Hi. Our mapping crews lose half their day looking for a strip to land on, so I want us to build a fixed-wing survey drone that takes off and lands vertically from a field track. Plan on 150 a year. It should carry up to 1.2 kg, stay up for 2.15 hours, and average no more than 270 W over the flight, because that's what the van's charging is sized for. The chargers are for six-cell, 22.2 V lithium packs. Our operating permit covers a span of up to 2.4 m and 7 kg at take-off, payload included.

One person has to put it together beside the car without tools, and no packed piece can be longer than 1.25 m. It'll be flown in showers and set down hard on gravel, so design for IP45 and for 3 g in gusts and landings. The camera is the one we already buy: 650 g, looking straight down, with a 104 x 70 mm foot and four M3 holes at 84 x 50 mm. It stands 44 mm above the underside of that foot, and its 60 mm lens hangs 42 mm below. Crews swap it in the field, so it must come out by hand as well.

I'd like the aircraft to cost us about €6,000 to build, without the camera. We have no series tooling and I don't want to buy any that 150 a year can't pay for. How it's made and who makes it is up to you.

---

**What the brief fixes**

Energy is 270 W x 2.15 h = 581 Wh. The 7 kg limit is 69 N in hover and 206 N at 3 g. I use x across, y aft from the spinner's tip and z up from the ground.

**1. Hovering without paying for it all flight**

A plain quadcopter with 16-inch propellers needs about 510 W of ideal power at 7 kg, or roughly 780 W with losses. The battery would last about 45 minutes, so a wing must carry the flight. Tilting rotors would save idle motors, but a stuck tilt loses the aircraft. I use four fixed lift rotors and a separate nose propeller. The idle lift motors and propellers cost 4 x 156 g = 0.62 kg.

**2. A 2.4 m wing that fits a car**

The wing parts at the fuselage, 90 mm from the centre, which leaves two 1,110 mm panels. A separate centre section would add a third joint. With about 0.46 m² of wing, 7 kg flies at 15 m/s with a lift coefficient of about 1.1.

Each panel slides on two carbon tubes fixed in the fuselage, 13.9 x 12 and 5.8 x 4 mm, and a draw latch pulls it home. The main tube is the critical section. At 7.8 kg (see 4) and 3 g, each side lifts 115 N about 0.51 m out, giving 59 N m. Over a section modulus of 117 mm³ that is 500 MPa, so this joint needs a proof load.

**3. Rotors that leave the wing by hand**

Rotors stand at x ±382 and y 71 and 690. Their mean, y 380, is where the centre of gravity belongs. Each side has a 22 x 20 mm carbon boom let into the wing's underside, and each arm plugs into a boom end under a hand-turned collar. A design thrust of 37 N, 221 mm ahead of the front joint, gives 8.2 N m, or 25 MPa in the arm's plain tube. Key pins at four different angles stop an arm from going on the wrong corner. The rotors are canted 5 degrees, which strengthens yaw control.

**4. Skins: cost against mass**

Hand-laid carbon sandwich would be lightest, but its labour doesn't suit €6,000 at 150 a year. I form the skins from 1 mm ASA in hollow tools. The wing panels alone then carry about 0.82 m² x 1 mm x 1.07 g/cm³ = 0.88 kg of skin. The budget is 3.7 kg of airframe and drives, 2.1 kg of battery and 1.2 kg of payload: 7.0 kg. I estimate that these skins take it to 7.8 kg.

**5. Battery and current**

581 Wh at 22.2 V asks for 26.2 Ah, so I take 27 Ah (599 Wh). At about 200 Wh/kg an ordinary pack would weigh 3 kg. A semi-solid pack weighs 2.1 kg and measures 78 x 154 x 86 mm. It lifts straight out through the nose hatch.

A 400 rpm/V motor gives 0.024 N m per ampere. Lift peaks of 0.75 N m therefore draw 31.5 A from 40 A controllers. In a transition the total is 4 x 31.5 + 48 + 5 = 179 A, under the pack's 7 C (189 A) and its 200 A fuse. The 5% left under the pack's limit rests on calculated currents, so the draw must be measured before release. The motor branches have no fuses, because one that blew in hover would drop the aircraft. A shorted branch then has only the pack's protection board and 200 A fuse ahead of it; whether they cut it off before the 16 AWG leads burn is to be worked out.

**6. What each drive needs and has**

- Lift: 19 N each at 7.8 kg. I estimate 0.41 N m in hover against 0.45 rated, and 35 N at full power. Both need a thrust stand.
- Cruise: 270 W at as little as 5,000 rpm is 0.52 N m, against 0.7 rated.
- Ailerons: full air pressure at 28 m/s on 464 x 40 mm gives 0.18 N m at the hinge, against 0.4 rated. Elevator and rudder are smaller.

The cruise blades fold back, and wave washers hold them folded for landing. Open, they reach 178 mm from a shaft 159 mm above the ground, so the motor must not run on the ground. The autopilot must be set to lock its throttle until the aircraft hovers clear, and again before it slows to land, while the airstream can still fold the blades.

**7. Hard landings**

Two splayed front legs and one tail leg stand on any ground. At 7.8 kg and 3 g each front foot takes 96 N, but a landing on one foot puts both shares on it, so I design for 192 N. With a 60 mm lever to the socket's mouth, the 9 x 7 mm carbon leg sees 11.5 N m, or 254 MPa. The socket's 8.6 mm neck, 88 mm in from the foot, sees 16.9 N m, or 271 MPa. That is close to 6061-T6's yield, so the front sockets are of 7075-T6, which yields at about 480 MPa. Both sockets screw into one aluminium beam under the battery tray, so with both feet down their moments meet there and not in the thin shell. A broken leg unscrews with its socket.

**8. Camera, rain and air**

The camera sits in a belly tub behind a glass window, held by four hand knobs. Ordinary screws in its foot would need a key, so four thumb screws hold it to its tray, in nuts glued underneath. Their heads are 25 mm tall, so that fingers reach them beside the camera once the tub is off. Hatches close on hollow silicone seals, and wing roots on foam gaskets. Six 14 mm inlets under the cruise motor and eight outlets under the tail cone have grilles with 0.9 mm slots. A 1 mm wire would also pass 3 mm drains and the firewall's 9 mm air holes, so the drains of tub and booms end in 0.9 mm slots, and a slotted plate covers the air holes. It leaves about half of their area open, so the cruise motor's temperature is to be measured.

**Making 150 a year**

- Skins, shells, hatches, tub and pods: vacuum-formed ASA, routed. This asks for halves with draft, and for bonded ribs behind them.
- Ribs, frames, webs, trays: laser-cut birch plywood, 2 and 3 mm, with tabs and notches that locate most of them. Seats for the wing tubes are reamed in one jig.
- Saddles, servo frames, tail core and seat, grilles, lugs, feet: sintered PA12, which needs no tools for shapes that follow the skins.
- Arm joints, firewall, spinner, pitot socket and leg sockets: turned 6061-T6, but 7075-T6 for the front legs. Motor mounts, yoke and leg beam: milled.
- Control surfaces: sawn cedar on aramid tape hinges. Tip lenses: printed clear resin.
- Servo covers (ASA), horns and propeller washers (6061-T6), root gaskets (foam), soles (EPDM): laser-cut.
- Distribution board: FR4 with eight copper layers.
- Bought: carbon tubes, motors, controllers, propellers, servos, battery, autopilot, radios, latches, plugs and fasteners.

**Wiring**

- 8 AWG from the battery to the board, which hangs face down over the payload bay so that a driver reaches its terminals.
- 12 AWG pairs to the wings and cruise controller; 16 AWG through the booms.
- Plugs at the wing, arm and tail joints mate as the pieces go together. A printed liner guards the leads where they enter the carbon.

**Assembly and service**

1. Tab frames, deck, webs and trays together; bond them into the port shell.
2. Add firewall, grilles, hatch ledges and tail seat; close with the starboard shell.
3. Fit cruise motor and its controller, boards and radios through the hatches and payload bay. They come out the same way.
4. Fit stub ribs, legs and wing tubes, then the nose propeller and spinner.
5. Close each wing in its forming tools, which set its twist. Build arms and tail aside.
6. In the field: wings, arms, tail, antenna, camera, battery, hatch.

**Check against the brief**

- Span 2.4 m: not shown. The nominal 2,400 mm is the limit itself, so any plus tolerance breaks the permit; the tips must come in by the build's tolerance, which isn't worked out yet.
- Pieces under 1.25 m: met; fuselage and wing panels are each about 1.12 m.
- No tools in the field: met, with latches, collars, knobs and thumb screws. The camera comes out by hand too: four knobs free its tub, and four thumb screws free it from its tray. Whether one person manages it all alone has yet to be tried.
- Camera and 1.2 kg payload: the camera fits, with 0.9 mm between its lens and the window's bezel. The tray's design load is 36 N, just over the 35 N of 1.2 kg at 3 g; it and the bonded lugs are still to be proof-loaded, and the lens's 0.9 mm checked under that load.
- 22.2 V: met, by six lithium cells of 3.7 V.
- 2.15 h at 270 W: to be tested. The pack holds only 3% more than needed, and extra mass eats into that. So does ageing. The average over hover, climb and cruise must be worked out; if it is above 270 W, mass, drag or hover time must come down. To last as it ages, the pack needs more capacity, whose mass must be saved elsewhere.
- 7 kg at take-off: missed, at an estimated 7.8 kg with full payload. Lighter skins are the remedy, at a price. They must save 0.8 kg, more than the wing's 0.88 kg can give, so fuselage and tail need glass-foam sandwich too, to be weighed and costed. The model that follows still lacks these skins, and the tub's gasket and the IP45 electrics asked for below, and can't be released without them.
- 3 g: to be tested. The front legs are designed for one foot taking both shares at 7.8 kg, 192 N; the socket's neck then sees 271 MPa of the 480 at which it yields, a factor of 1.8 before its tightening and the neck's sharp corners, which the sum must still take in. No second moment meets the first then: 192 N at 129 mm from the middle puts 25 N m into the shell, whose bonds to beam and tray are to be proof-loaded. Wing tubes, their plywood seats, the arm joints and the tail leg are to be proof-loaded.
- IP45: missed for the 1 mm wire, which passes the servo covers' 4 mm slots, the 1.5 mm gap round each lift motor and the pods' 7 mm screw holes, which open into the same room as that gap. The servo arms need their slots and the lift motors their air, so the electrics behind those openings must be IP45 themselves; such parts are still to be found. Water is to be tested; the tub's 0.4 mm seam has no seal. It must get a gasket, whose path round the tub's walls and top edges is still to be worked out.
- €6,000: not costed; parts, labour and forming tools must be priced before release. Laser-cut plywood and stock tubes serve it; the labour of sandwich skins works against it.
- 150 a year: the chosen processes suit it, but sandwich skins are still to be shown to. Whether that number pays for the forming tools depends on their price.

Two more weak spots: the rear propellers pass the wing and collars by an estimated 11 mm, to be checked under load, and there is no spare rotor in hover. A failed one drops the aircraft, so crews must start and land it by radio from outside a cleared circle, its radius to be worked out.

design.py (build123d, millimetres) builds the pieces and their assembly, and ends with product, the parts list, where each made piece names the folder of its shop programs. Its other words: bodies: what moves as one, the first standing still; joins: how the copies of a body hold; joints: a tree, each at 0 in the pose drawn; stops: copies that meet at the end of a range; loops: pins that close a linkage; cables: drawn only; order: each copy with the way it comes from, and how far; show: about six seconds of the product at work; yearly: how many are made in a year; spec: the ratings, loads, sizes and flows of such a product; drives: what moves each axis; tools: tool points with their payload; balances: it walks, flies, swims or balances. Part 1 of 4:

FILE: design.py
"""A 2.4 m lift-plus-cruise survey aircraft. x is to port, y aft from the spinner's tip, z up."""
import functools
import math
from collections import namedtuple

from build123d import *


# ---------------------------------------------------------------- Walls and bonds
SKIN = 1.0
SHELL = 1.0
CORNER_WALL = 0.7  # what is left of it in a sharp corner
POD_WALL = 0.8
EDGE = 1.0  # each skin's share of a trailing edge
LEAN = 0.03  # draft of the formed shells at their seam
SEAM = 0.095  # half the bond line between two half shells
BOND, SHELL_BOND = 0.18, 0.14  # bond lines under a skin and under the fuselage's shell
PLAY, CUT_PLAY = 0.1, 0.3  # of a tube, tab or plug in its bonded hole: machined, and laser-cut or printed
CUT_M3 = 3.4  # a laser-cut hole for an M3 screw
PRESS = 0.02  # of a pin in its reamed hole
GAP = 0.4  # round a hatch or cover
PLY, THICK_PLY = 2, 3

# ---------------------------------------------------------------- Wing: x along the span, y from the root's leading edge
WING_Y, WING_Z, INCIDENCE = 308, 216, 2
ROOT_X, TIP_X, ROOT_CHORD, TE_SWEEP, ROOT_GAP = 90, 1200, 239, 4.9, 0.3
STUB_X = ROOT_X - ROOT_GAP
GASKET_T, GASKET_ROOM, GASKET_WIDE = 1.5, 1, 3.5  # between the stub's rib and the wing's
ROOT_RIB_X = STUB_X + GASKET_ROOM + THICK_PLY / 2
# Rows: station, leading edge, trailing edge, thickness and camber in % of the chord.
WING_ROWS = [(x, le, ROOT_CHORD - (x - ROOT_X) * math.tan(math.radians(TE_SWEEP)), thick, camber) for x, le, thick, camber in (
    (ROOT_X, 0, 12, 3.5), (1060, 4, 12, 3.5), (1105, 7, 12, 3.5), (1135, 15, 12, 3.4), (1165, 37, 11.5, 3), (1184, 64, 10, 2), (1195, 96, 8, 1), (TIP_X, 122, 4, 0))]
# The root flares into the fuselage: the same rows, then what is added above and below.
STUB_ROWS = [(14, -17, 305, 9.3, 2.5, 6, 24), (40, -12, 280, 9.9, 2.85, 4.2, 19), (58, -7, 260, 10.8, 3.1, 2.6, 12), (74, -2.5, 247, 11.6, 3.37, 1.2, 4.5), (ROOT_X, 0, ROOT_CHORD, 12, 3.5, 0, 0)]
# A tube's seat is its hole in the ribs and webs that place it. These are reamed in one jig, which holds the pitch within 0.12; the sliding fits allow 0.15.
Tube = namedtuple("Tube", "d bore y z start end seat", defaults=[None])
SPAR = Tube(16, 14, 62, 7.5, ROOT_X, 566, 16.03)
OUTER_SPAR = Tube(10, 8, 47, 6, 362, 1121)
SLEEVE = Tube(8, 6, 152, 6, ROOT_X, 206, 8.03)
JOINER = Tube(13.9, 12, SPAR.y, SPAR.z, -198, 198, 13.97)  # 14 x 12, ground to slide in the spars
REAR_JOINER = Tube(5.8, 4, SLEEVE.y, SLEEVE.z, -170, 170, 5.9)  # 6 x 4, ground likewise
# Ribs: station, and the middles of their windows along the chord
WING_RIBS = {200: (28, 105, 178), 560: (23, 92, 128), 647: (23, 92, 124), 800: (23, 108), 960: (23, 92), 1119: (76,)}
RIB_RIM, WINDOW = 3.5, 26
STRIP_FRONT, RIB_NOSE, STRIP_LAP, STRIP_REAR = 2.8, 6, 9, 13  # the nose strips and their laps with the ribs, from the leading edge
PLUG_Y, PLUG_Z, PLUG_SIZE, PLUG_DEEP, PLUG_NOSE = 105, 8.5, (30, 12), 16, (24, 8, 7)
LATCH_Y, LATCH_X, KEEPER_X = 36, 107, 81
LATCH_SCREWS, KEEPER_SCREWS = ((-9, 0), (13, 0)), ((-4.5, -3), (-4.5, 3))
LENS_AT, LENS_R = (1158, 18), 28
PITOT_X, PITOT_D, PITOT_OUT, PITOT_COLLAR, PITOT_SHANK, PITOT_IN, PITOT_HALF = 772, 5, 34, 10, 7, 20, 8

# ---------------------------------------------------------------- Tail
TAIL_Y, TAIL_Z, TAIL_CHORD = 960, 184, 190
TAIL_HALF = [(x, le, TAIL_CHORD, thick, 0) for x, le, thick in ((10, 0, 9.6), (40, 9, 9.6), (100, 30, 9.8), (220, 68, 10.6), (262, 85, 11), (281, 105, 10), (290, 136, 7), (294, 168, 4))]
TAIL_ROWS = [(-x, *rest) for x, *rest in TAIL_HALF[::-1]] + TAIL_HALF
TAIL_SPAR = Tube(6, 4, 131, 0, -238, 238)
TAIL_RIBS = {110: (70, 104), 236: (104,)}
FIN_Y, FIN_Z, FIN_CHORD, FIN_RAKE = 952, 180, 158, 7
FIN_ROWS = [(h, le, FIN_CHORD + h * math.tan(math.radians(FIN_RAKE)), thick, 0) for h, le, thick in (
    (0, 0, 11), (55, 18, 11), (105, 40, 11), (142, 64, 11.5), (159, 86, 11.5), (168, 116, 7.5), (171, 152, 4))]
FIN_RIBS = {16: (58,), 108: (88,), 159: (130,)}
FIN_SPAR_D, FIN_SPAR_Y, FIN_SPAR_LENGTH = 6, 105, 140
TAIL_LIGHT_AT = (164, 146)
CORE_HALF, SEAT_Z, SPACER_D, WAVE_T = 15, 172, 6, 0.5
PAD = [(10, 9), (12.5, 24), (12.5, 60), (8, 90)]  # half the tail's foot, as wide as the tail cone lets it be
PAD_Y = (PAD[0][1], PAD[-1][1])
TAIL_SCREW_Y, TAIL_SCREW_Z, TAIL_PLUG_Y, TAIL_DOWEL_Y, TAIL_PLUG = 987, 118, 1010, 1040, (9, 14)

# ---------------------------------------------------------------- Control surfaces and their linkage
HINGE_GAP, END_GAP, BEVEL, TAPE, TAPE_LEG = 0.3, 1, 36, (20, 0.2), 7
ARM, ROD, HORN_T, HORN_Y = 14, 66, 2, 15
HORN_HOLE, TAIL_HORN_HOLE = (-10, 7.5), (-11, 12)  # both give the servo a lever of about 1.4 over the whole throw
BALL_D, BALL_WIDE = 4.8, 3.6
SERVO, SERVO_SHAFT, SERVO_EARS = (35, 30, 10), (3, 8), ((-20, -11), (-20, 25))
COVER, COVER_MID, COVER_T, COVER_PITCH = (56, 48), (-16, 7), 1, (49, 41)

# ---------------------------------------------------------------- Fuselage
NOSE_Z = 159
# Rows: y, half width, belly, back, height of the widest line, fullness below and above it.
BODY_ROWS = [(33, 24, 135, 183, NOSE_Z, 2, 2), (60, 35, 123, 200, 160, 2.2, 2.1), (110, 48, 109, 220, 162, 2.6, 2.2), (175, 61, 101, 235, 167, 3, 2.3),
             (260, 71, 99, 243, 178, 3.6, 2.4), (335, 74, 99, 244, 190, 3.9, 2.5), (404, 74, 99, 242, 192, 3.9, 2.5), (475, 72, 99, 236, 189, 3.9, 2.5),
             (595, 61, 100, 221, 172, 3.3, 2.5), (725, 47, 103, 204, 158, 2.8, 2.4), (850, 35, 109, 184, 148, 2.5, 2.3), (920, 29, 114, 172, 144, 2.3, 2.2),
             (960, 26, 117, 183, 146, 2.2, 2), (1030, 21, 122, 183, 149, 2.2, 2), (1085, 15, 128, 168, 147, 2.1, 2), (1110, 10, 133, 158, 145, 2, 2), (1120, 5, 138, 149, 143, 2, 2)]
TUB_ROWS = [(y, half, belly - 4, *rest) for y, half, belly, *rest in BODY_ROWS]
TUB_Y, TUB_TOP, TUB_R, TUB_DRAFT = (334, 469), 186, 20, 0.02
KNOB_Y, KNOB_Z, KNOB_HOLE = (359, 444), 177, 5
CAMERA, CAMERA_Z, CAMERA_PITCH, CAMERA_LENS, PORT_D = (104, 70, 44), 140, (84, 50), 60, 60
GLASS, GLASS_Z = (56, 1.5), 94.6  # the camera's window
# Hatches: the base line's front end, its length and slope, the front edge's lean, the two corner radii, the bars of the ledge, and how far in its end walls stand.
Hatch = namedtuple("Hatch", "y z length slope lean radii bars walls")
NOSE_HATCH = Hatch(111, 183.5, 190, 9, 18, (9, 18), (9, 10), (9, 20))
REAR_HATCH = Hatch(590, 211, 172, -9.5, 0, (9, 9), (20, 20), (20, 20))
RIM_WIDE, SEAL_WIDE, SEAL_T, SEAL_WALL, SEAL_ROOM = 6, 3, 3, 0.4, 2.2
HATCH_LATCH_Y, BOLT_TRAVEL, BOLT_OUT, TONGUE = 274, 10, 28, (20, 5)
HATCH_SCREW_IN, HATCH_POST_D, NAIL_NOTCH = 10, 7, (6, 148)  # the rear hatch's screws, and the notch on its starboard edge
FRAME_Y = (113.5, 328.5, 474.5, 576.5, 776.5)
TRAY_Z, DECK_Z, SHELF_Z, AVIONICS_Z, WEB_X, BRIDGE_Z, TAB = 122, 192, 200, 152, 38, 231, 14  # top faces
BATTERY, BATTERY_Y, BATTERY_R, BATTERY_STOP = (78, 154, 86), 207, 8, (50, 6)  # right under the hatch's mouth, so that it lifts straight out
STRAP_Y, STRAP, BATTERY_PLUG, BATTERY_PLUG_Y = (160, 270), (20, 1), (18, 34, 22), 236
POWER_Z, POWER_SPAN, POWER_TABS, WEB_ARCH, DECK_MOUTH = 210, (368, 468), (395, 435), (380, 450, 206), (-33.5, 33.5, 336, 466)  # the power tray's underside
POST_D, POST_HIGH, POST_PEG, POST_INSERT = 9, 5, 6, 4
BOARD, BOARD_Y, BOARD_PITCH, BOARD_T, BOARD_CORNER = (64, 80), 398, (54, 44), 2, 3
TERMINAL, TERMINAL_FLOOR, TERMINAL_PITCH, TERMINAL_HOLE, TERMINAL_PRESS = (10, 10, 7), 1, 2.54, 1.5, 0.08  # press-fit terminals with sixteen pins
LUG_T, LUG_LONG = 1.5, 19  # ring lugs
CARRIER, CARRIER_T, CARRIER_Y, CARRIER_PITCH, AUTOPILOT_Y, CARRIER_SOCKET = (46, 94), 1.6, 660, (38, 48), 9, (13, 5, 6)
ANTENNA_Y, ANTENNA_Z, ANTENNA_LENGTH, ANTENNA_HOLE, SMA = 404, 243, 304, 9, 6.35  # SMA socket, 1/4-36 UNS
SWITCH_AT = (525, 170)  # on the starboard side
INLETS, OUTLETS, VENT_X, VENT_D = (54, 71, 88), (812, 829, 846, 863), 9.5, 14  # under the cruise motor and under the tail cone
GRILLE_T, GRILLE_SLOT = 1.2, 0.9
FOOT_X, LEG_Y, LEG_SPLAY, LEG_D, LEG_LENGTH, SOLE_T = 129, 235, 41, 9, 120, 1.5
LEG_CUP, LEG_SOCKET_D, LEG_SEAT, LEG_THREAD, LEG_BLOCK_T = 28, 13, 134, (10, 1, 12.5), 16  # the seat is measured along the leg; M10 x 1
TAIL_LEG_AT, TAIL_LEG_RAKE, TAIL_SOCKET_D, TAIL_TIP_R = (1036, 120), 29, 19, 7.5

# ---------------------------------------------------------------- Booms, arms and lift drives
BOOM_X, BOOM_Z, BOOM_D, BOOM_BORE, SADDLE_D, SADDLE_HALF, CANT = 382, 202, 22, 20, 25, 20, 5
ROTOR_Y, JOINT_Y, BOOM_SLOT = (71, 690), (292, 538), (416, 68, 13)
FAIRING_LONG, LINER_T, DRAIN_D = 42, 1, 3
PROP_TURNS = (26, 151, 151, 44)  # front port, front starboard, rear port, rear starboard
PLUG_D, NOSE_D, ARM_BORE = 19.9, 16, 14  # the arm joint
THREAD_D, THREAD_PITCH, THREAD_LONG, FLANGE_D, FLANGE_T, KEY_R = 25, 1, 14, 23.6, 10, 10
SOCKET_LONG, SPIGOT_LONG, NOSE_LONG, KEY_DEEP, KEY_OUT = 30, 32, 14, 6, 8  # the key pin enters 2 ahead of the plug
KEY_TURNS = (-75, -25, 25, 75)  # each corner has its key pin at an angle of its own, so that an arm fits nowhere else
DETENT_AT, DETENT_D, FLUTES, FLUTE_D, FLUTE_R, FLUTE_DEEP = 17, 5, 12, 3, 10.5, 4  # a plunger clicks into flutes in the collar's lip and locks it
CLOCK_PIN, CLOCK_HOLE, SOCKET_PIN_Z, MOUNT_PIN_Y = (2, 6), 2.05, -24, 39  # dowels from below set the rotors' cant
COLLAR_D, COLLAR_LONG = 28, 32
MOUNT_Z, MOUNT_T, MOUNT_R, MOUNT_NECK, MOUNT_Y, MOUNT_END, CHANNEL = -8, 3, 17, 20, 34, 65, (14, -5, 4)
MOTOR_PCD, BELL_D, MOTOR_TOP, HUB_T, WASHER_T, PROP_PITCH = 25, 46, 20, 8, 2, 12  # four M3 on 25, two M3 12 apart
# Pod: y from the motor toward the wing, half width, height above and depth below the arm's axis, fullness below.
POD = [(-41, 4, 2.5, 2.5, 2.2), (-39, 10, 6, 5.5, 2.3), (-33, 17.5, 11, 9, 2.5), (-24, 23.5, 16.5, 12, 2.7), (-15, 27, 23, 13.8, 2.8), (0, 29, 28, 14.2, 2.8),
       (15, 27, 23, 14, 2.8), (25, 22.5, 16.6, 13.6, 2.6), (36, 17, 13.6, 13.3, 2.5), (48, 13.2, 12.4, 12.3, 2), (58, 12.1, 12.1, 12.1, 2), (66, 12.1, 12.1, 12.1, 2)]
POD_ROWS = {1: [(y, high, -half, half, 0, 2, 2) for y, half, high, _, _ in POD], -1: [(y, deep, -half, half, 0, n, n) for y, half, _, deep, n in POD]}
POD_MOUTH, POD_HOLE = 49, 7
# Blades: radius, chord, angle, thickness, rise, sweep.
LIFT_BLADE = [(9, 17, 0, 6.5, 0, 0), (24, 19, 9, 5.5, 0.5, 0.5), (38, 29, 19, 4.8, 1.3, 2.5), (52, 43, 21, 4.2, 1.9, 6), (100, 36, 18, 3.2, 3.4, 4), (145, 28, 12.5, 2.3, 4.6, 2.5), (185, 20, 10, 1.6, 5.6, 2),
              (196, 16, 9.5, 1.5, 6, 2.6), (200, 12, 5, 2, 8, 4.5), (203, 6, -4, 2.4, 12.5, 8)]
CRUISE_BLADE = [(7, 7.4, 0, 5, 0, 0), (18, 11, 22, 4.4, 0, 0), (42, 22, 29, 3.6, 0, 0), (75, 27, 21, 2.9, 0, 0), (110, 23, 16, 2.2, 0, 0), (140, 16, 13, 1.5, 0, 0), (156, 7, 12, 1, 0, 0)]

# ---------------------------------------------------------------- Bought electronics: size, and the middle of the face that each stands on
CRUISE_ESC, CRUISE_ESC_AT = (11, 66, 30), (47, 215, TRAY_Z)
REGULATOR = (44, 24, 12)
REGULATOR_AT = (0, 453, POWER_Z - REGULATOR[2])  # under the power tray
RADIO, RADIO_AT = (30, 50, 12), (0, 747, AVIONICS_Z)
RECEIVER, RECEIVER_AT = (18, 30, 6), (-28, 745, AVIONICS_Z)
GNSS = (46, 14)
GNSS_AT = (0, 525, SHELF_Z - PLY - GNSS[1])  # under its shelf, where a hand reaches it from the payload bay
LIFT_ESC, ESC_SOCKET_DEEP, ESC_SCREW_Y, PHASE_PLUG_DEEP = (13, 7, 27), 7, 48, 6.4  # across, up and along the arm
SENSOR_SIZE, AUTOPILOT = (16, 24, 10), (38, 38, 22)

# ---------------------------------------------------------------- Cruise drive
SPINNER_D, SPINNER_TIP, SPINNER_END, SPINNER_SLOT = 48, 1.65, 32, 16.4
YOKE_Y, YOKE_T, YOKE_H, PIVOT_X, ROOT_T, ROOT_R, SHAFT_D = 22, 9, 16, 22, 8, 4, 6
BLADE_WASHER = (7, 3.2, 0.2, 9)  # outside, bore, thickness and the radius of its bow
FOLD, FOLDED = 44, 64
FIREWALL_Y, FIREWALL_T, FIREWALL_LONG, CRUISE_BELL = 33.5, 3, 9.5, (42, 40)
FIREWALL_SUNK = 4  # its web stands back in the skirt, where the nose is wide enough for the motor's leads to pass the bell

SIDES = (1, -1)  # port, starboard
X, Y, Z = Vector(1, 0, 0), Vector(0, 1, 0), Vector(0, 0, 1)
BASE = (Align.CENTER, Align.CENTER, Align.MIN)
TOP = (Align.CENTER, Align.CENTER, Align.MAX)


# ================================================================ Places
def at(origin, x=X, z=Z):
    return Location(Plane(Vector(origin), x, z))


def along(origin, z):
    """A place whose z axis points that way."""
    return Location(Plane(Vector(origin), z_dir=z))


def point(place, x=0.0, y=0.0, z=0.0):
    return (place * Pos(x, y, z)).position


def way(place, v):
    return point(place, *v) - place.position


def flip(v):
    return Vector(-v.X, v.Y, v.Z)


def pair(place, across="x"):
    """A port place and its starboard twin, for a piece that is mirrored, or symmetric, across its own x, y or z."""
    x, z = (flip(way(place, v)) * (-1 if across == name else 1) for name, v in (("x", X), ("z", Z)))
    return [place, at(flip(place.position), x, z)]


def corners(wide, long):
    return [(i * wide / 2, k * long / 2) for i in SIDES for k in SIDES]


def tan(degrees):
    return math.tan(math.radians(degrees))


def rib_at(x):
    return at((x, 0, 0), Y, X)


def frame_at(y):
    return at((0, y, 0), X, -Y)


WING = Pos(0, WING_Y, WING_Z) * Rot(-INCIDENCE, 0, 0)
TAIL = Pos(0, TAIL_Y, TAIL_Z)
FIN = at((0, FIN_Y, FIN_Z), Z, -X)  # its upper skin faces starboard
MOTOR_HOLES = corners(MOTOR_PCD / math.sqrt(2), MOTOR_PCD / math.sqrt(2))


# ================================================================ Lofted forms
def row_at(rows, x):
    """The row at x, on curves through the given rows that never overshoot them."""
    k = max(min(sum(r[0] <= x for r in rows), len(rows) - 1), 1) - 1
    rates = [[(v - u) / (b[0] - a[0]) for u, v in zip(a, b)] for a, b in zip(rows, rows[1:])]
    slopes = [rates[0], *([2 * p * q / (p + q) if p * q > 0 else 0 for p, q in zip(a, b)] for a, b in zip(rates, rates[1:])), rates[-1]]
    h = rows[k + 1][0] - rows[k][0]
    t = (x - rows[k][0]) / h
    return [(1 + 2 * t) * (1 - t) ** 2 * a + t * (1 - t) ** 2 * h * p + t * t * (3 - 2 * t) * b + t * t * (t - 1) * h * q
            for a, b, p, q in zip(rows[k], rows[k + 1], slopes[k], slopes[k + 1])]


def stretch(rows, x, column):
    """How much wider than its thickness a wall is in a section, where that column of the rows slopes."""
    return math.hypot(1, row_at(rows, x + 0.5)[column] - row_at(rows, x - 0.5)[column])


def curve(points, tangents=None):
    return Edge.make_spline([Vector(p) for p in points], tangents, parameters=list(range(len(points))), scale=False)


def lines(*points):
    return [Edge.make_line(a, b) for a, b in zip(points, points[1:])]


def steps(start, end, count):
    return [start + (end - start) * k / count for k in range(count + 1)]


def lofted(section, rows, span=None):
    """A solid through section(x) over the span: one loft from each row to the next, so that its surface doesn't ripple."""
    start, end = span or (rows[0][0], rows[-1][0])
    knots = [start, *(r[0] for r in rows if start + 1.5 < r[0] < end - 1.5), end]
    runs = [Solid.make_loft([section(x) for x in steps(a, b, 3)]) for a, b in zip(knots, knots[1:])]
    sides = [Face(face.outer_wire()) if face.is_planar else face for run in runs for face in run.faces()[:-2]]
    return Solid(Shell([*sides, runs[0].faces()[-2], runs[-1].faces()[-1]])).fix()


def naca(rows, x, side, wall):
    """Points (y, distance from the chord) on one side of a NACA four-digit section, nose first, to one wall short of the trailing edge."""
    _, le, te, thick, camber, *flare = row_at(rows, x)
    points = []
    for turn in steps(0, math.radians(150), 20):
        s = (1 - math.cos(turn)) / (1 - math.cos(math.radians(150)))
        half = 5 * thick * (0.2969 * s ** 0.5 - 0.126 * s - 0.3516 * s ** 2 + 0.2843 * s ** 3 - 0.1036 * s ** 4)
        mean = camber * (s * (0.8 - s) / 0.16 if s < 0.4 else (0.2 + 0.8 * s - s * s) / 0.36)
        blunt = s ** 0.5 * (EDGE * (0.3 + 0.7 * s) + (flare[side < 0] if flare else 0))
        points.append((le + s * (te - wall * s ** 8 - le), (half + side * mean) * (te - le) / 100 + blunt))
    return points


def foil(rows, x, side, wall=0.0):
    """Points (y, z) on the upper (1) or lower (-1) line of a section, wall inside the surface; the wall looks wider where the surface slopes along the span."""
    inboard, points, outboard = (naca(rows, x + k, side, wall) for k in (-0.5, 0, 0.5))
    turns = [math.pi / 2, *(math.atan2(b[1] - a[1], b[0] - a[0]) for a, b in zip(points, points[2:])), 0]
    deeps = [wall * math.hypot(1, (b[0] - a[0]) * math.sin(t) - (b[1] - a[1]) * math.cos(t)) for a, b, t in zip(inboard, outboard, turns)]
    le, nose = points[0][0], deeps[0]
    return [(max(y + nose * math.sin(t), le + nose + (y - le) / 3), side * (SEAM + max(z - deep * math.cos(t), z / 4))) for (y, z), t, deep in zip(points, turns, deeps)]


def height(rows, x, y, side, wall=0.0):
    return row_at(foil(rows, x, side, wall), y)[1]


def middle(rows, x, y):
    return (x, y, (height(rows, x, y, 1) + height(rows, x, y, -1)) / 2)


def foil_wire(rows, x, wall=0.0):
    upper, lower = ([(x, y, z) for y, z in foil(rows, x, side, wall)] for side in SIDES)
    points = [*lower[:0:-1], (*upper[0][:2], 0), *upper[1:]]
    return Wire([curve(points), *lines(points[-1], points[0])])


def foil_body(rows, span=None, wall=0.0):
    return lofted(lambda x: foil_wire(rows, x, wall), rows, span)


def foil_room(rows, start, end):
    """What may lie between the skins over a stretch of the span."""
    return foil_body(rows, (start, end), SKIN + BOND)


def foil_skin(rows, side, span=None):
    def section(x):
        outer, inner = ([(x, y, z) for y, z in foil(rows, x, side, wall)] for wall in (0, SKIN))
        feet = [(x, line[-1][1], side * SEAM) for line in (outer, inner)]
        ends = [Vector(inner[-2]) - Vector(inner[-1]), Z * (inner[0][2] - inner[1][2])]  # the inside meets the seam squarely
        return Wire([curve(outer), *lines(outer[-1], *feet, inner[-1]), curve(inner[::-1], ends), *lines(inner[0], outer[0])])

    return lofted(section, rows, span)


def hoop(rows, y, wall=0.0, count=10, draft=0.0):
    """Points (x, z) on the port half of a rounded section, from belly to back, wall inside the surface."""
    _, half, belly, back, mid, below, above = row_at(rows, y)
    half, belly, back = half - wall * stretch(rows, y, 1), belly + wall * stretch(rows, y, 2), back - wall * stretch(rows, y, 3)
    points = []
    for turn in steps(-math.pi / 2, math.pi / 2, 2 * count):
        n, high = (above, back - mid) if turn > 0 else (below, mid - belly)
        c, s = abs(math.cos(turn)), math.sin(turn)
        r = (c ** n + abs(s) ** n) ** (-1 / n)
        points.append(((half - draft * high * r * abs(s)) * r * c, mid + (high - LEAN * half * r * c) * r * s))
    return points


def hoop_wire(rows, y, wall=0.0, draft=0.0):
    port = hoop(rows, y, wall, draft=draft)
    return Wire([curve([(x, y, z) for x, z in port]), curve([(-x, y, z) for x, z in port[::-1]])])


def hoop_body(rows, span=None, wall=0.0, draft=0.0):
    return lofted(lambda y: hoop_wire(rows, y, wall, draft), rows, span)


def body_room(start, end):
    """What may lie inside the fuselage over a stretch of its length."""
    return hoop_body(BODY_ROWS, (start, end), SHELL + SHELL_BOND)


def half_width(y, z, wall=SHELL + SHELL_BOND, rows=BODY_ROWS, draft=0.0):
    return row_at([(b, a) for a, b in hoop(rows, y, wall, 40, draft)], z)[1]


def back_at(x, y, wall=0.0):
    return row_at(hoop(BODY_ROWS, y, wall, 40)[:50:-1], x)[1]


def blade_body(rows, hand=1):
    """A twisted blade along x that leads toward -y (hand 1) or +y, and thrusts toward +z."""
    def section(x):
        r, chord, angle, thick, rise, sweep = row_at(rows, x)
        place = Pos(r, hand * sweep, rise) * Rot(-hand * angle, 0, 0)
        outline = [point(place, 0, -hand * chord / 2 * math.cos(t), thick / 2 * math.sin(t) * (0.92 + 0.3 * math.cos(t))) for t in steps(0, 2 * math.pi, 16)]
        return Wire([curve(outline[:9]), curve(outline[8:])])

    return lofted(section, rows)


# ================================================================ Control surfaces: where hinge, horn, rod and servo lie
# All places are in the flying surface's own frame. hinge: x along the hinge, z toward the hinged skin; strip: the same, turned to the surface's top face.
Flap = namedtuple("Flap", "rows side hinge strip length section station horn hole bay shaft rod throw")


def flap(rows, start, end, chord, side, station, hole, throw):
    def edge(x, ahead):
        y = row_at(rows, x)[2] - ahead
        return Vector(x, y, height(rows, x, y, side))

    a, b = edge(start, chord), edge(end, chord)
    bow = max(side * (edge(start + (end - start) * t, chord) - a - (b - a) * t).Z for t in steps(0, 1, 8))
    span = (b - a).normalized() * side
    hinge = at((a + b) / 2 + Z * side * (bow + 0.02), span, (Z - span * span.Z) * side)
    local = hinge.inverse()
    tail = point(local, *edge((start + end) / 2, 0))
    strip = hinge * Rot(math.degrees(math.atan2(tail.Z, tail.Y)), 0, 0)
    wide = round(math.hypot(tail.Y, tail.Z), 1)

    def far_skin(x, y):
        p = point(hinge, x, y)
        return point(local, p.X, p.Y, height(rows, p.X, p.Y, -side)).Z

    heel = point(strip.inverse() * hinge, 0, 5, far_skin(0, 5))
    deep = round(-heel.Z, 1)
    section = [(HINGE_GAP, 0), (wide, 0), (wide, -2 * EDGE), (round(HINGE_GAP + deep * tan(BEVEL), 1), -deep)]
    under = Vector(0, wide - section[3][0], deep - 2 * EDGE).normalized()
    horn = strip * at((station, HORN_Y, -deep + (HORN_Y - section[3][0]) * under.Z / under.Y), under, -X)
    eye = point(local * horn, *hole)

    def servo(y):
        """The servo's shaft at y: its cover lies along the far skin, just sunk."""
        front, rear = (y + COVER_MID[1] + k * COVER[1] / 2 for k in (-1, 1))
        slope = (far_skin(station, rear) - far_skin(station, front)) / COVER[1]
        level = max(far_skin(station + COVER_MID[0] + i * COVER[0] / 2, v) - slope * (v - y) for i in (-1, 0, 1) for v in steps(front, rear, 2))
        return Pos(station, y, level + 0.2 + COVER_T + SERVO[2] / 2) * Rot(math.degrees(math.atan(slope)), 0, 0)

    y, z = eye.Y - ROD, servo(eye.Y - ROD).position.Z
    y = eye.Y - math.sqrt(ROD ** 2 - (eye.Z - z + ARM) ** 2)
    bay = at((station, y, z), X, way(servo(y), Z))
    tip = Vector(station, y, z - ARM)
    rod = at(tip + X * (HORN_T + BALL_WIDE) / 2, X, X.cross(eye - tip))
    return Flap(rows, side, hinge, strip, round((b - a).length), section, station, horn, hole, hinge * bay, hinge * at((station, y, z), X, -Y), hinge * rod, throw)


AILERON = flap(WING_ROWS, 650, 1112, 40, 1, -150, HORN_HOLE, 20)
ELEVATOR = flap(TAIL_ROWS, -233, 233, 33, 1, -34, TAIL_HORN_HOLE, 20)
RUDDER = flap(FIN_ROWS, 23, 155, 30, -1, 42, TAIL_HORN_HOLE, 25)


def on_flaps(place, across="x"):
    """A place in each of the four linkages: port and starboard aileron, elevator, rudder."""
    return [*pair(WING * place(AILERON), across), TAIL * place(ELEVATOR), FIN * place(RUDDER)]


def in_plan(place):
    """The same place, laid flat on the chord plane."""
    x, z = way(place, X), way(place, Z)
    return Pos(place.position.X, place.position.Y) * Rot(0, 0, math.degrees(math.atan2(x.Y, x.X)) + (180 if z.Z < 0 else 0))


def web_place(f):
    return f.hinge * at((0, -2 * HINGE_GAP - THICK_PLY / 2, 0), X, -Y)


def web_front(f, x):
    """The y of the hinge web's front face at station x."""
    p, span = point(web_place(f), 0, 0, THICK_PLY / 2), way(f.hinge, X)
    return p.Y + (x - p.X) * span.Y / span.X


def on_skin(rows, x, y):
    """A place that lies on the upper surface."""
    p, dx, dy = (Vector(u, v, height(rows, u, v, 1)) for u, v in ((x, y), (x + 2, y), (x, y + 0.5)))
    return at(p + Z * 0.04, dx - p, (dx - p).cross(dy - p))


def hatch_place(h):
    return Pos(0, h.y, h.z) * Rot(h.slope, 0, 0)


# The four arms: origin under the motor on the arm's axis, y toward the wing. Front port, front starboard, rear port, rear starboard.
ARMS = [Pos(side * BOOM_X, y, BOOM_Z) * Rot(0, side * CANT, 0) * Rot(0, 0, 180 * k) for k, y in enumerate(ROTOR_Y) for side in SIDES]
ARM_LONG = [abs(JOINT_Y[k] - ROTOR_Y[k]) for k in (0, 0, 1, 1)]
JOINTS = [arm * at((0, long, 0), Z, -Y) for arm, long in zip(ARMS, ARM_LONG)]  # z from the joint's face toward the motor, x up
BOOM_ENDS = [at((side * BOOM_X, y, BOOM_Z), Z, Y * (2 * k - 1)) for k, y in enumerate(JOINT_Y) for side in SIDES]  # the same, without the cant
KEYS = [end * Rot(0, 0, turn) * Pos(KEY_R, 0, 0) for end, turn in zip(BOOM_ENDS, KEY_TURNS)]
SOCKET_PIN = along((-SADDLE_D / 2, 0, SOCKET_PIN_Z), -X)  # in a boom's end; it passes through saddle, boom and socket
MOUNT_PIN = along((0, MOUNT_PIN_Y, -BOOM_D / 2), -Z)  # in an arm; it passes through tube and mount
ESC_END = at((0, MOUNT_END - ESC_SOCKET_DEEP, CHANNEL[1] + LIFT_ESC[1] / 2), X, -Y)  # in an arm; z toward the motor
ESC_SINK, ESC_SINK_D = along((0, ESC_SCREW_Y, -PLUG_D / 2), -Z), 8
ROTORS = [arm * Rot(0, 0, turn) for arm, turn in zip(ARMS, PROP_TURNS)]
BOOM_Y = (JOINT_Y[0] + THREAD_LONG, JOINT_Y[1] - THREAD_LONG)
NOSE = at((0, 0, NOSE_Z), X, Y)  # z aft along the cruise shaft
PIVOTS = [Pos(0, 0, NOSE_Z) * Rot(0, turn, 0) * Pos(PIVOT_X, YOKE_Y, 0) for turn in (0, 180)]
LATCH, KEEPER = on_skin(WING_ROWS, LATCH_X, LATCH_Y), on_skin(STUB_ROWS, KEEPER_X, LATCH_Y)
PITOT = at((PITOT_X, row_at(WING_ROWS, PITOT_X)[1], 0.5), X, Y)
FOOT = Pos(FOOT_X, LEG_Y, SOLE_T)
LEG = FOOT * Pos(0, 0, 6) * Rot(0, -LEG_SPLAY, 0)
TAIL_LEG = Pos(0, *TAIL_LEG_AT) * Rot(TAIL_LEG_RAKE, 0, 0)
TAIL_LEG_LONG = (TAIL_LEG_AT[1] - TAIL_TIP_R) / math.cos(math.radians(TAIL_LEG_RAKE))
FIN_SPAR = along((-2, FIN_SPAR_Y, 0), (1, tan(FIN_RAKE), 0))
KNOBS = [p for y in KNOB_Y for p in pair(at((half_width(y, KNOB_Z + 2, 0, TUB_ROWS, TUB_DRAFT) + 0.05, y, KNOB_Z), Y, X))]
LUG_IN = SHELL + 0.5
TUB_MID = sum(TUB_Y) / 2
TUB_WALL_Y = (TUB_Y[0] + PLY / 2, TUB_Y[1] - PLY / 2)  # flush with the tub's ends, they close its step below the belly
TUB_DRAINS = [along((0, y + k * 10, row_at(TUB_ROWS, y)[2]), -Z) for y, k in zip(TUB_Y, SIDES)]  # ahead of and behind the camera's window
SWITCH_SKIN = [Vector(-half_width(SWITCH_AT[0] + d, SWITCH_AT[1], 0), SWITCH_AT[0] + d, SWITCH_AT[1]) for d in (0, 1)]
SWITCH = at(SWITCH_SKIN[0] - X * 0.08, Z, Z.cross(SWITCH_SKIN[1] - SWITCH_SKIN[0]))
LATCH_ENDS = [Vector(0, y, back_at(4, y, SHELL + SHELL_BOND)) for y in (HATCH_LATCH_Y - 19, HATCH_LATCH_Y + 19)]
HATCH_LATCH = at((LATCH_ENDS[0] + LATCH_ENDS[1]) / 2, X, X.cross(LATCH_ENDS[1] - LATCH_ENDS[0]))
BOLT_Z = -3.5
HATCH_SCREWS = [(0, HATCH_SCREW_IN), (0, REAR_HATCH.length - HATCH_SCREW_IN)]
HATCH_SCREW_Z = (11.15, 15.9)  # the hatch's outside there, above its base plane
LAMP = at((*LENS_AT, 2), Z, (1, -1, 0)) * Pos(0, 0, 1 - LENS_R)
SENSOR = Pos(list(WING_RIBS)[3] - (PLY + SENSOR_SIZE[0]) / 2, 80, 6)
BATTERY_TOP = Pos(0, BATTERY_PLUG_Y, TRAY_Z + BATTERY[2])
CARRIER_TOP = AVIONICS_Z + POST_HIGH + CARRIER_T
# The distribution board hangs face down over the payload bay, where a driver reaches its terminals
POWER_BOARD = Pos(0, BOARD_Y, POWER_Z - POST_HIGH) * Rot(0, 180, 0)
# Its terminals, plus then minus: x, y, and the way that the lug points.
TERMINALS = {"battery": ((7.5, -33, -90), (22.5, -33, -90)), "cruise": ((-7.5, -33, -90), (-22.5, -33, -90)),
             "port": ((-14, -6, 180), (-14, 9, 180)), "starboard": ((14, -6, 0), (14, 9, 0))}
TERMINAL_PINS = [((i - 1.5) * TERMINAL_PITCH, (k - 1.5) * TERMINAL_PITCH) for i in (1, 2, 0, 3) for k in (1, 2, 0, 3)]
LUGS = {name: [POWER_BOARD * Pos(x, y, BOARD_T + TERMINAL[2]) * Rot(0, 0, turn) for x, y, turn in poles] for name, poles in TERMINALS.items()}
SENSE_PLUG, REGULATOR_PLUG, SOCKET_PEGS, PEG_HOLE = (25, 33), (0, 22), ((-3.65, -4.25), (3.65, -4.25)), 2.41  # the regulator's socket is a Micro-Fit 3.0
# The carrier has a keyed socket for each lead, open upward: three rows ahead of the autopilot and one behind it.
CARRIER_ROWS = {-43: ("starboard wing", "camera", "port wing"), -33: ("arming button", "satellite receiver", "cruise throttle"),
                -23: ("sense", "avionics supply", "servo supply"), 42: ("control receiver", "data radio", "tail")}
CARRIER_SOCKETS = {name: (x, y) for y, row in CARRIER_ROWS.items() for name, x in zip(row, (-15, 0, 15))}


# ================================================================ Flat pieces
def flat(sketch, thickness):
    with BuildPart() as piece:
        extrude(sketch, amount=thickness / 2, both=True)
    return piece.part


def foil_face(rows, x):
    return Face(foil_wire(rows, x, SKIN + BOND).moved(rib_at(x).inverse()))


def hoop_face(rows, y, draft=0.0):
    return Face(hoop_wire(rows, y, SHELL + SHELL_BOND, draft).moved(frame_at(y).inverse()))


def box_2d(x0, x1, y0, y1, radius=0.0, mode=Mode.ADD):
    """A rectangle between its edges, in the sketch at hand."""
    with Locations(((x0 + x1) / 2, (y0 + y1) / 2)):
        if radius:
            RectangleRounded(abs(x1 - x0), abs(y1 - y0), radius, mode=mode)
        else:
            Rectangle(abs(x1 - x0), abs(y1 - y0), mode=mode)


def block(x0, x1, y0, y1, z0, z1, mode=Mode.ADD):
    """A box between its faces, in the part at hand."""
    with Locations(((x0 + x1) / 2, (y0 + y1) / 2, (z0 + z1) / 2)):
        Box(abs(x1 - x0), abs(y1 - y0), abs(z1 - z0), mode=mode)


def round_bar(d, z0, z1, places=((0, 0),), mode=Mode.ADD):
    """Cylinders along z, in the part at hand."""
    with Locations(*places):
        with Locations((0, 0, (z0 + z1) / 2)):
            Cylinder(d / 2, abs(z1 - z0), mode=mode)


def bore(d, z0, z1, places=((0, 0),)):
    round_bar(d, z0, z1, places, Mode.SUBTRACT)


def turned(outline):
    """A piece of revolution about z, from its (radius, z) outline."""
    with BuildPart() as piece:
        with BuildSketch(Plane.XZ):
            Polygon(*outline, align=None)
        revolve(axis=Axis.Z)
    return piece.part


def mirrored(shape):
    with BuildPart() as piece:
        add(shape.mirror(Plane.YZ))
    return piece.part


def rib(rows, x, thickness, windows=(), holes=(), f=None, plug=False, lapped=False):
    """A rib at station x: it butts on the hinge web of flap f, or ends short of the thin trailing edge."""
    thin = x + thickness / 2
    _, le, te, *_ = row_at(rows, thin)
    end = min(web_front(f, x + k * thickness / 2) for k in SIDES) - 0.03 if f else te - 20
    with BuildSketch() as outline:
        add(foil_face(rows, thin))
        box_2d(le + (RIB_NOSE if lapped else 3), end, -40, 40, mode=Mode.INTERSECT)
        if lapped:
            box_2d(le, le + STRIP_LAP, -(PLY + CUT_PLAY) / 2, (PLY + CUT_PLAY) / 2, mode=Mode.SUBTRACT)
        for y, z, d in holes:
            with Locations((y, z)):
                Circle(d / 2, mode=Mode.SUBTRACT)
        for y in windows:
            ends = [middle(rows, thin, y + k * WINDOW / 4) for k in (-1, 1)]
            deep = round(2 * min(height(rows, thin, p[1], 1, SKIN) - p[2] for p in ends) - 2 * RIB_RIM)
            with Locations(middle(rows, thin, y)[1:]):
                if y - le < 30 or deep < 5:
                    Circle(max(deep, 3) / 2, mode=Mode.SUBTRACT)
                else:
                    SlotOverall(WINDOW, deep, rotation=round(math.degrees(math.atan2(ends[1][2] - ends[0][2], WINDOW / 2))), mode=Mode.SUBTRACT)
        if plug:
            with Locations((PLUG_Y, PLUG_Z)):
                RectangleRounded(PLUG_SIZE[0] + CUT_PLAY, PLUG_SIZE[1] + CUT_PLAY, 2, mode=Mode.SUBTRACT)
    return flat(outline.sketch, thickness)


def passing(x, *tubes, reamed=False):
    """The holes for those tubes that reach station x."""
    return [(t.y, t.z, t.seat if reamed else t.d + CUT_PLAY) for t in tubes if t.start <= x <= t.end]


WING_SEATS, STUB_SEATS = passing(ROOT_X, SPAR, SLEEVE, reamed=True), passing(STUB_X, JOINER, REAR_JOINER, reamed=True)
WEB_SEATS = [(*tuple(point(WING, 0, y, z))[1:], d) for y, z, d in STUB_SEATS]


def hinge_web(f, ribs, far_bond=BOND):
    """The strip that closes a flying surface ahead of its hinge, between the two end ribs."""
    place, span = web_place(f), way(f.hinge, X)
    ends = sorted((x + k * (PLY / 2 + 0.04 + THICK_PLY / 2 * abs(span.Y)) - place.position.X) / span.X for x, k in zip(ribs, SIDES))
    spots = [point(place, u, 0, -THICK_PLY / 2) for u in steps(*ends, 8)]
    edges = [[(u, point(place.inverse(), p.X, p.Y, height(f.rows, p.X, p.Y, side, SKIN + bond)).Y) for u, p in zip(steps(*ends, 8), spots)]
             for side, bond in ((f.side, BOND), (-f.side, far_bond))]
    with BuildSketch() as outline:
        with BuildLine():
            for edge in edges:
                Spline(*edge)
            for k in (0, -1):
                Line(edges[0][k], edges[1][k])
        make_face()
    return flat(outline.sketch, THICK_PLY)


# ================================================================ Wing
def flap_cut(f, past=0):
    """The notch for a control surface, seen on the chord plane."""
    with BuildSketch() as cut:
        with Locations(in_plan(f.hinge)):
            box_2d(-f.length / 2 - END_GAP, f.length / 2 + END_GAP, -HINGE_GAP, f.section[1][0] + 8 + past, 1.6)
    return cut.sketch


def cover_cut(f):
    with BuildSketch() as cut:
        with Locations(in_plan(f.bay * Pos(*COVER_MID, -SERVO[2] / 2))):
            RectangleRounded(COVER[0] + 2 * GAP, COVER[1] + 2 * GAP, 4 + GAP)
    return cut.sketch


def wing_cuts(side, port):
    """All that is routed out of an outer wing skin, drawn for the port wing."""
    with BuildSketch() as cuts:
        add(flap_cut(AILERON))
        with Locations(LENS_AT):
            Circle(LENS_R)
        if side > 0:
            with Locations((BOOM_X, BOOM_Y[1] - WING_Y)):
                Ellipse(SADDLE_D / 2 + 0.3, FAIRING_LONG)
        else:
            add(cover_cut(AILERON))
        if port:
            box_2d(PITOT_X - PITOT_COLLAR / 2 - PLAY, PITOT_X + PITOT_COLLAR / 2 + PLAY, -6, PITOT.position.Y + 6, 1.6)
    return cuts.sketch


def screw_spots(place, spots):
    return [along(point(place, *spot), way(place, Z)) for spot in spots]


BOOM_EDGES = (BOOM_X - SADDLE_D / 2 - 0.3, BOOM_X + SADDLE_D / 2 + 0.3)
INNER_SPAN, OUTER_SPAN = (ROOT_X, BOOM_EDGES[0]), (BOOM_EDGES[1], TIP_X)


def upper_skin(port):
    with BuildPart() as skin:
        add(foil_skin(WING_ROWS, 1))
        extrude(wing_cuts(1, port), amount=40, both=True, mode=Mode.SUBTRACT)
        bore(2.5, -4, 4, screw_spots(LATCH, LATCH_SCREWS))
    return skin.part


def lower_skin(port):
    with BuildPart() as skin:
        add(foil_skin(WING_ROWS, -1, OUTER_SPAN))
        extrude(wing_cuts(-1, port), amount=40, both=True, mode=Mode.SUBTRACT)
    return skin.part


def make_port_upper_skin():
    return upper_skin(True)


def make_starboard_upper_skin():
    return mirrored(upper_skin(False))


def make_port_lower_skin():
    return lower_skin(True)


def make_starboard_lower_skin():
    return mirrored(lower_skin(False))


def make_port_root_skin():
    with BuildPart() as skin:
        add(foil_skin(WING_ROWS, -1, INNER_SPAN))
    return skin.part


def make_starboard_root_skin():
    return mirrored(make_port_root_skin())


def make_root_rib():
    return rib(WING_ROWS, ROOT_RIB_X, THICK_PLY, (), WING_SEATS, plug=True)


def make_root_gasket():
    """Keeps rain from the wing's plug; the draw latch squeezes it by a third"""
    x = ROOT_RIB_X + THICK_PLY / 2
    with BuildSketch() as opening:
        add(Face(foil_wire(WING_ROWS, x, SKIN + BOND + GASKET_WIDE).moved(rib_at(x).inverse())))
        box_2d(12, 178, -40, 40, mode=Mode.INTERSECT)
    with BuildSketch() as ring:
        add(foil_face(WING_ROWS, x))
        box_2d(6, 184, -40, 40, mode=Mode.INTERSECT)
        add(opening.sketch, mode=Mode.SUBTRACT)
    return flat(ring.sketch, GASKET_T)


def wing_rib(number):
    x = list(WING_RIBS)[number - 1]
    holes = WING_SEATS if number == 1 else passing(x, SPAR, OUTER_SPAR)
    return rib(WING_ROWS, x, PLY, WING_RIBS[x], holes, AILERON if number in (4, 5) else None, lapped=number < 6)


def make_wing_rib_1():
    return wing_rib(1)


def make_wing_rib_2():
    return wing_rib(2)


def make_wing_rib_3():
    return wing_rib(3)


def make_wing_rib_4():
    return wing_rib(4)


def make_wing_rib_5():
    return wing_rib(5)


def make_wing_rib_6():
    return wing_rib(6)


# The nose strips run from the root rib to the saddle, on to the pitot's place, and from there to the last rib.
STRIP_SPANS = [(ROOT_RIB_X + THICK_PLY / 2, BOOM_X - SADDLE_HALF), (BOOM_X + SADDLE_HALF, PITOT_X - PITOT_HALF), (PITOT_X + PITOT_HALF, max(WING_RIBS) - PLY / 2)]


def nose_strip(number):
    """Its notches hold the ribs at their stations, and it backs the bead of epoxy in the leading edge's seam"""
    start, end = (x + k * PLAY / 2 for x, k in zip(STRIP_SPANS[number - 1], SIDES))
    edges = [[(x, row_at(WING_ROWS, x)[1] + behind) for x in steps(start, end, 12)] for behind in (STRIP_FRONT, STRIP_REAR)]
    with BuildSketch() as outline:
        with BuildLine():
            for edge in edges:
                Spline(*edge)
            for k in (0, -1):
                Line(edges[0][k], edges[1][k])
        make_face()
        for x in WING_RIBS:
            if start < x < end:
                box_2d(x - (PLY + CUT_PLAY) / 2, x + (PLY + CUT_PLAY) / 2, row_at(WING_ROWS, x)[1] + STRIP_LAP - PLAY / 2, 40, mode=Mode.SUBTRACT)
    return flat(outline.sketch, PLY)


def make_nose_strip_1():
    return nose_strip(1)


def make_nose_strip_2():
    return nose_strip(2)


def make_nose_strip_3():
    return nose_strip(3)


def make_aileron_web():
    return hinge_web(AILERON, [list(WING_RIBS)[k] for k in (2, 5)], -0.03)  # pressed down on the lower skin


def tube(d, inside, length):
    with BuildPart() as piece:
        round_bar(d, 0, length)
        bore(inside, 0, length)
    return piece.part


def stock_tube(t):
    return tube(t.d, t.bore, t.end - t.start)


def joiner(t):
    with BuildPart() as piece:
        add(stock_tube(t))
        chamfer(piece.edges().filter_by(GeomType.CIRCLE).group_by(SortBy.RADIUS)[-1], 0.6)
    return piece.part


def tube_at(t):
    return at((t.start, t.y, t.z), Y, X)


SADDLE_PINS = [WING.inverse() * end * SOCKET_PIN for end in BOOM_ENDS[::2]]


@functools.cache
def make_port_saddle():
    """A box rib that fills the wing's section and carries the boom in a sleeve under it"""
    boom = WING.inverse() * at((BOOM_X, 0, BOOM_Z), X, Y)
    slot_y, slot_long, slot_wide = BOOM_SLOT
    with BuildPart() as fairing:  # bonded flush in the upper skin's notch, it keeps rain out of wing and boom
        with BuildSketch(Plane.XY.offset(-1)):
            with Locations((BOOM_X, BOOM_Y[1] - WING_Y)):
                Ellipse(SADDLE_D / 2 + PLAY, FAIRING_LONG - 2 * PLAY)
        extrude(amount=20)
        add(foil_body(WING_ROWS, (BOOM_X - SADDLE_HALF, BOOM_X + SADDLE_HALF)), mode=Mode.INTERSECT)
    with BuildPart() as saddle:
        add(foil_room(WING_ROWS, BOOM_X - SADDLE_HALF, BOOM_X + SADDLE_HALF))
        block(0, TIP_X, 0, 196, -20, 30, Mode.INTERSECT)
        add(fairing.part)
        with BuildSketch(Plane.XY.offset(-2)):
            for y0, y1 in ((9, 39), (73, 124)):
                box_2d(BOOM_X - SADDLE_HALF + 1.6, BOOM_X + SADDLE_HALF - 1.6, y0, y1, 3)
        extrude(amount=30, mode=Mode.SUBTRACT)
        with BuildSketch(Plane.XY.offset(0.5)):
            box_2d(BOOM_X - SADDLE_HALF + 1.6, BOOM_X + SADDLE_HALF - 1.6, 90, 168, 3)
        extrude(amount=30, mode=Mode.SUBTRACT)
        round_bar(SADDLE_D, BOOM_Y[0] + PLAY, BOOM_Y[1] - PLAY, [boom])
        bore(BOOM_D + CUT_PLAY, BOOM_Y[0], BOOM_Y[1], [boom])
        for t in (SPAR, OUTER_SPAR):
            bore(t.d + CUT_PLAY, BOOM_X - 30 - t.start, BOOM_X + 30 - t.start, [tube_at(t)])
        block(BOOM_X - 7, BOOM_X + 7, SPAR.y - 5, SPAR.y + 5, -5, 4, Mode.SUBTRACT)  # the spar lies right on the boom
        with BuildSketch(Plane.XY.offset(-6)):  # leads into the boom
            with Locations((BOOM_X, slot_y - WING_Y)):
                SlotOverall(slot_long + 2 * LINER_T + 2 * CUT_PLAY, slot_wide + 2 * LINER_T + 2 * CUT_PLAY, rotation=90)
        extrude(amount=30, mode=Mode.SUBTRACT)
        with BuildSketch(Plane.YZ.offset(BOOM_X)):  # leads along the wing
            with Locations((PLUG_Y, PLUG_Z)):
                SlotOverall(44, 13)
        extrude(amount=30, both=True, mode=Mode.SUBTRACT)
        bore(CLOCK_PIN[0] + 2 * PLAY, -4, 1, SADDLE_PINS)
        with Locations(WING.inverse() * along((BOOM_X, slot_y, BOOM_Z), -Z)):  # under the boom's drain; it stops a 1 mm wire
            block(-GRILLE_SLOT / 2, GRILLE_SLOT / 2, -DRAIN_D, DRAIN_D, 0, SADDLE_D, Mode.SUBTRACT)
    return saddle.part


def make_starboard_saddle():
    return mirrored(make_port_saddle())


def make_boom_liner():
    """Lines the slot in the boom, so that no lead rubs on the carbon's edge; z = 0 is the boom's crown"""
    _, long, wide = BOOM_SLOT
    with BuildPart() as liner:
        for grow, deep in ((2 * LINER_T, LINER_T), (-CUT_PLAY, -4)):
            with BuildSketch():
                SlotOverall(long + grow, wide + grow, rotation=90)
                SlotOverall(long - CUT_PLAY - 2 * LINER_T, wide - CUT_PLAY - 2 * LINER_T, rotation=90, mode=Mode.SUBTRACT)
            extrude(amount=deep)
        bore(BOOM_BORE - 1, -long, long, [along((0, 0, -BOOM_D / 2), Y)])
    return liner.part


def backing_block(rows, place, spots, x0, x1):
    """Takes a latch's screws under the upper skin"""
    with BuildPart() as pad:
        add(foil_room(rows, x0, x1))
        with Locations(place):
            block(-40, 40, -7, 7, -8, 2, Mode.INTERSECT)
        bore(1.7, -9, 1, screw_spots(place, spots))
    return pad.part

def make_port_latch_block():
    return backing_block(WING_ROWS, LATCH, LATCH_SCREWS, ROOT_RIB_X + THICK_PLY / 2 + 0.05, LATCH_X + 18)


def make_starboard_latch_block():
    return mirrored(make_port_latch_block())


def make_port_keeper_block():
    return backing_block(STUB_ROWS, KEEPER, KEEPER_SCREWS, KEEPER_X - 10, STUB_X - THICK_PLY - 0.05)


def make_starboard_keeper_block():
    return mirrored(make_port_keeper_block())


@functools.cache
def make_port_lens():
    with BuildPart() as lens:
        add(foil_body(WING_ROWS, (WING_ROWS[2][0], TIP_X)))
        round_bar(2 * LENS_R - CUT_PLAY, -20, 20, [LENS_AT], Mode.INTERSECT)
        bore(5.8 + CUT_PLAY, -12, 1.05, [LAMP])
        bore(5 + CUT_PLAY, 0, 9, [LAMP])
    return lens.part


def make_starboard_lens():
    return mirrored(make_port_lens())


def make_pitot_block():
    with BuildPart() as seat:
        add(foil_room(WING_ROWS, PITOT_X - PITOT_HALF, PITOT_X + PITOT_HALF))
        block(0, TIP_X, PITOT.position.Y + 6, PITOT.position.Y + PITOT_IN, -20, 20, Mode.INTERSECT)
        bore(PITOT_SHANK + CUT_PLAY, 0, 30, [PITOT])
    return seat.part


def pitot_socket_outline():
    r, big, small = (PITOT_D + PLAY) / 2, PITOT_COLLAR / 2, PITOT_SHANK / 2
    return [(r, -4), (big - 1.5, -4), (big, -2.5), (big, 6), (small, 6), (small, PITOT_IN - 0.4), (small - 0.4, PITOT_IN), (r, PITOT_IN)]


def make_pitot_socket():
    return turned(pitot_socket_outline())


# ================================================================ Control surfaces
def horn_slot(f):
    with BuildSketch() as slot:
        with Locations((f.station, HORN_Y + 0.5)):
            SlotOverall(12, HORN_T + CUT_PLAY, rotation=90)
    return slot.sketch


SLOT_FLOOR = 1.5


def surface(f):
    with BuildPart() as strip:
        with BuildSketch(Plane.YZ):
            Polygon(*f.section[::-1], align=None)
        extrude(amount=f.length / 2, both=True)
        extrude(horn_slot(f).moved(Pos(0, 0, -SLOT_FLOOR)), amount=20, dir=-Z, mode=Mode.SUBTRACT)
    return strip.part


def make_port_aileron():
    return surface(AILERON)


def make_starboard_aileron():
    return mirrored(surface(AILERON))


def make_elevator():
    return surface(ELEVATOR)


def make_rudder():
    return surface(RUDDER)


def hinge_tape(f):
    """Two aramid tapes stitched along the hinge line and laid in epoxy: one on the skin and the surface, one down the web and the bevel."""
    (wide, t), nose = TAPE, Vector(*f.section[0])
    down = (Vector(*f.section[3]) - nose).normalized()
    heel, off = nose + down * TAPE_LEG, Vector(down.Y, -down.X) * t
    web, stem, under = -2 * HINGE_GAP, -HINGE_GAP + 0.05, -SKIN - 0.4
    leg = [(stem + t, -t), (stem + t, under - t), (web + t, under - 2 * t), (web + t, -TAPE_LEG), (web, -TAPE_LEG), (web, under - t), (stem, under)]
    leg = [tuple(point(f.strip.inverse() * f.hinge, 0, *p))[1:] for p in leg]
    with BuildPart() as tape:
        with BuildSketch(Plane.YZ):
            Polygon((wide / 2, 0), (wide / 2, t), (-wide / 2, t), (-wide / 2, 0), (stem, 0), *leg[::-1], tuple(heel + off)[:2], tuple(heel)[:2], f.section[0], align=None)
        extrude(amount=f.length / 2 - 1, both=True)
        if f is ELEVATOR:  # round the fin's trailing edge
            block(-3, 3, -wide, -5, -0.1, 1, Mode.SUBTRACT)
    return tape.part


def horn(hole):
    u, v = hole
    with BuildSketch() as outline:
        Polygon((-6.5, 0), (-3, 0), (-3, -2.4), (4, -2.4), (4, 0), (9, 0), (9, 1.2), (u + 1, v + 2.8), (u - 2.4, v - 1.8), align=None)
        with Locations(hole):
            Circle(3)
            Circle(1, mode=Mode.SUBTRACT)  # M2
    return flat(outline.sketch, HORN_T)


def make_horn():
    return horn(HORN_HOLE)


def make_tail_horn():
    return horn(TAIL_HORN_HOLE)


COVER_HOLES = [(COVER_MID[0] + x, COVER_MID[1] + y) for x, y in corners(*COVER_PITCH)]


def make_servo_cover():
    with BuildSketch() as outline:
        with Locations(COVER_MID):
            RectangleRounded(*COVER, 4)
        with Locations(*COVER_HOLES, *SERVO_EARS):
            Circle(1.35, mode=Mode.SUBTRACT)
        SlotOverall(21, 4, rotation=90, mode=Mode.SUBTRACT)
    return flat(outline.sketch, COVER_T)


def servo_frame(f):
    """A flange bonded behind the opening in the skin, with a post for each cover screw"""
    seat, mid = -SERVO[2] / 2, point(f.bay, *COVER_MID).X
    with BuildPart() as frame:
        with BuildSketch(Plane.XY.offset(seat - 4)):
            with Locations(COVER_MID):
                RectangleRounded(COVER[0] + 8, COVER[1] + 8, 7)
        extrude(amount=5.6)
        with BuildSketch(Plane.XY.offset(seat)):
            with Locations(COVER_MID):
                RectangleRounded(*COVER, 4)
        extrude(amount=3)
        add(foil_room(f.rows, mid - 42, mid + 42).moved(f.bay.inverse()), mode=Mode.INTERSECT)
        with BuildSketch(Plane.XY.offset(seat)):
            with Locations(COVER_MID):
                RectangleRounded(COVER[0] + 2 * GAP, COVER[1] + 2 * GAP, 4 + GAP)
        extrude(amount=-5, mode=Mode.SUBTRACT)
        with BuildSketch():
            with Locations(COVER_MID):
                RectangleRounded(COVER[0] - 6, COVER[1] - 4, 2)
        extrude(amount=10, both=True, mode=Mode.SUBTRACT)
        round_bar(6, seat, seat + 6.5, COVER_HOLES)
        bore(1.7, seat, seat + 6.5, COVER_HOLES)
    return frame.part


@functools.cache
def make_port_servo_frame():
    return servo_frame(AILERON)


def make_starboard_servo_frame():
    return mirrored(make_port_servo_frame())


def make_elevator_servo_frame():
    return servo_frame(ELEVATOR)


def make_rudder_servo_frame():
    return servo_frame(RUDDER)


# ================================================================ Tail
def pad_outline(grow=0.0):
    with BuildSketch() as outline:
        Polygon(*PAD, *[(-x, y) for x, y in PAD[::-1]], align=None)
        fillet(outline.vertices(), 4)
        if grow:
            offset(amount=grow)
    return outline.sketch


def tailplane_cuts(side):
    with BuildSketch() as cuts:
        add(flap_cut(ELEVATOR))
        if side > 0:
            with Locations((0, TAIL_PLUG_Y - TAIL_Y), (0, point(TAIL.inverse() * FIN * FIN_SPAR, 0, 0, 14).Y)):
                Circle(3.6)
        else:
            add(cover_cut(ELEVATOR))
            add(pad_outline(GAP))
    return cuts.sketch


def tailplane_skin(side):
    with BuildPart() as skin:
        add(foil_skin(TAIL_ROWS, side))
        extrude(tailplane_cuts(side), amount=20, both=True, mode=Mode.SUBTRACT)
    return skin.part


def make_tailplane_upper_skin():
    return tailplane_skin(1)


def make_tailplane_lower_skin():
    return tailplane_skin(-1)


def fin_cuts(side):
    foot = [(TAIL_Z - FIN_Z + z + BOND, TAIL_Y - FIN_Y + y) for y, z in foil(TAIL_ROWS, 0, 1)[2:]]
    with BuildSketch() as cuts:
        with BuildLine():  # the fin stands on the tailplane
            Spline(*foot)
            Polyline(foot[-1], (-10, foot[-1][1]), (-10, -8), (TAIL_Z - FIN_Z, -8), (TAIL_Z - FIN_Z, 4), foot[0])
        make_face()
        add(flap_cut(RUDDER))
        box_2d(TAIL_LIGHT_AT[0], TAIL_LIGHT_AT[0] + 16, TAIL_LIGHT_AT[1], TAIL_LIGHT_AT[1] + 45, 1.6)
        if side > 0:
            add(cover_cut(RUDDER))
    return cuts.sketch


def fin_skin(side):
    with BuildPart() as skin:
        add(foil_skin(FIN_ROWS, side))
        extrude(fin_cuts(side), amount=20, both=True, mode=Mode.SUBTRACT)
    return skin.part
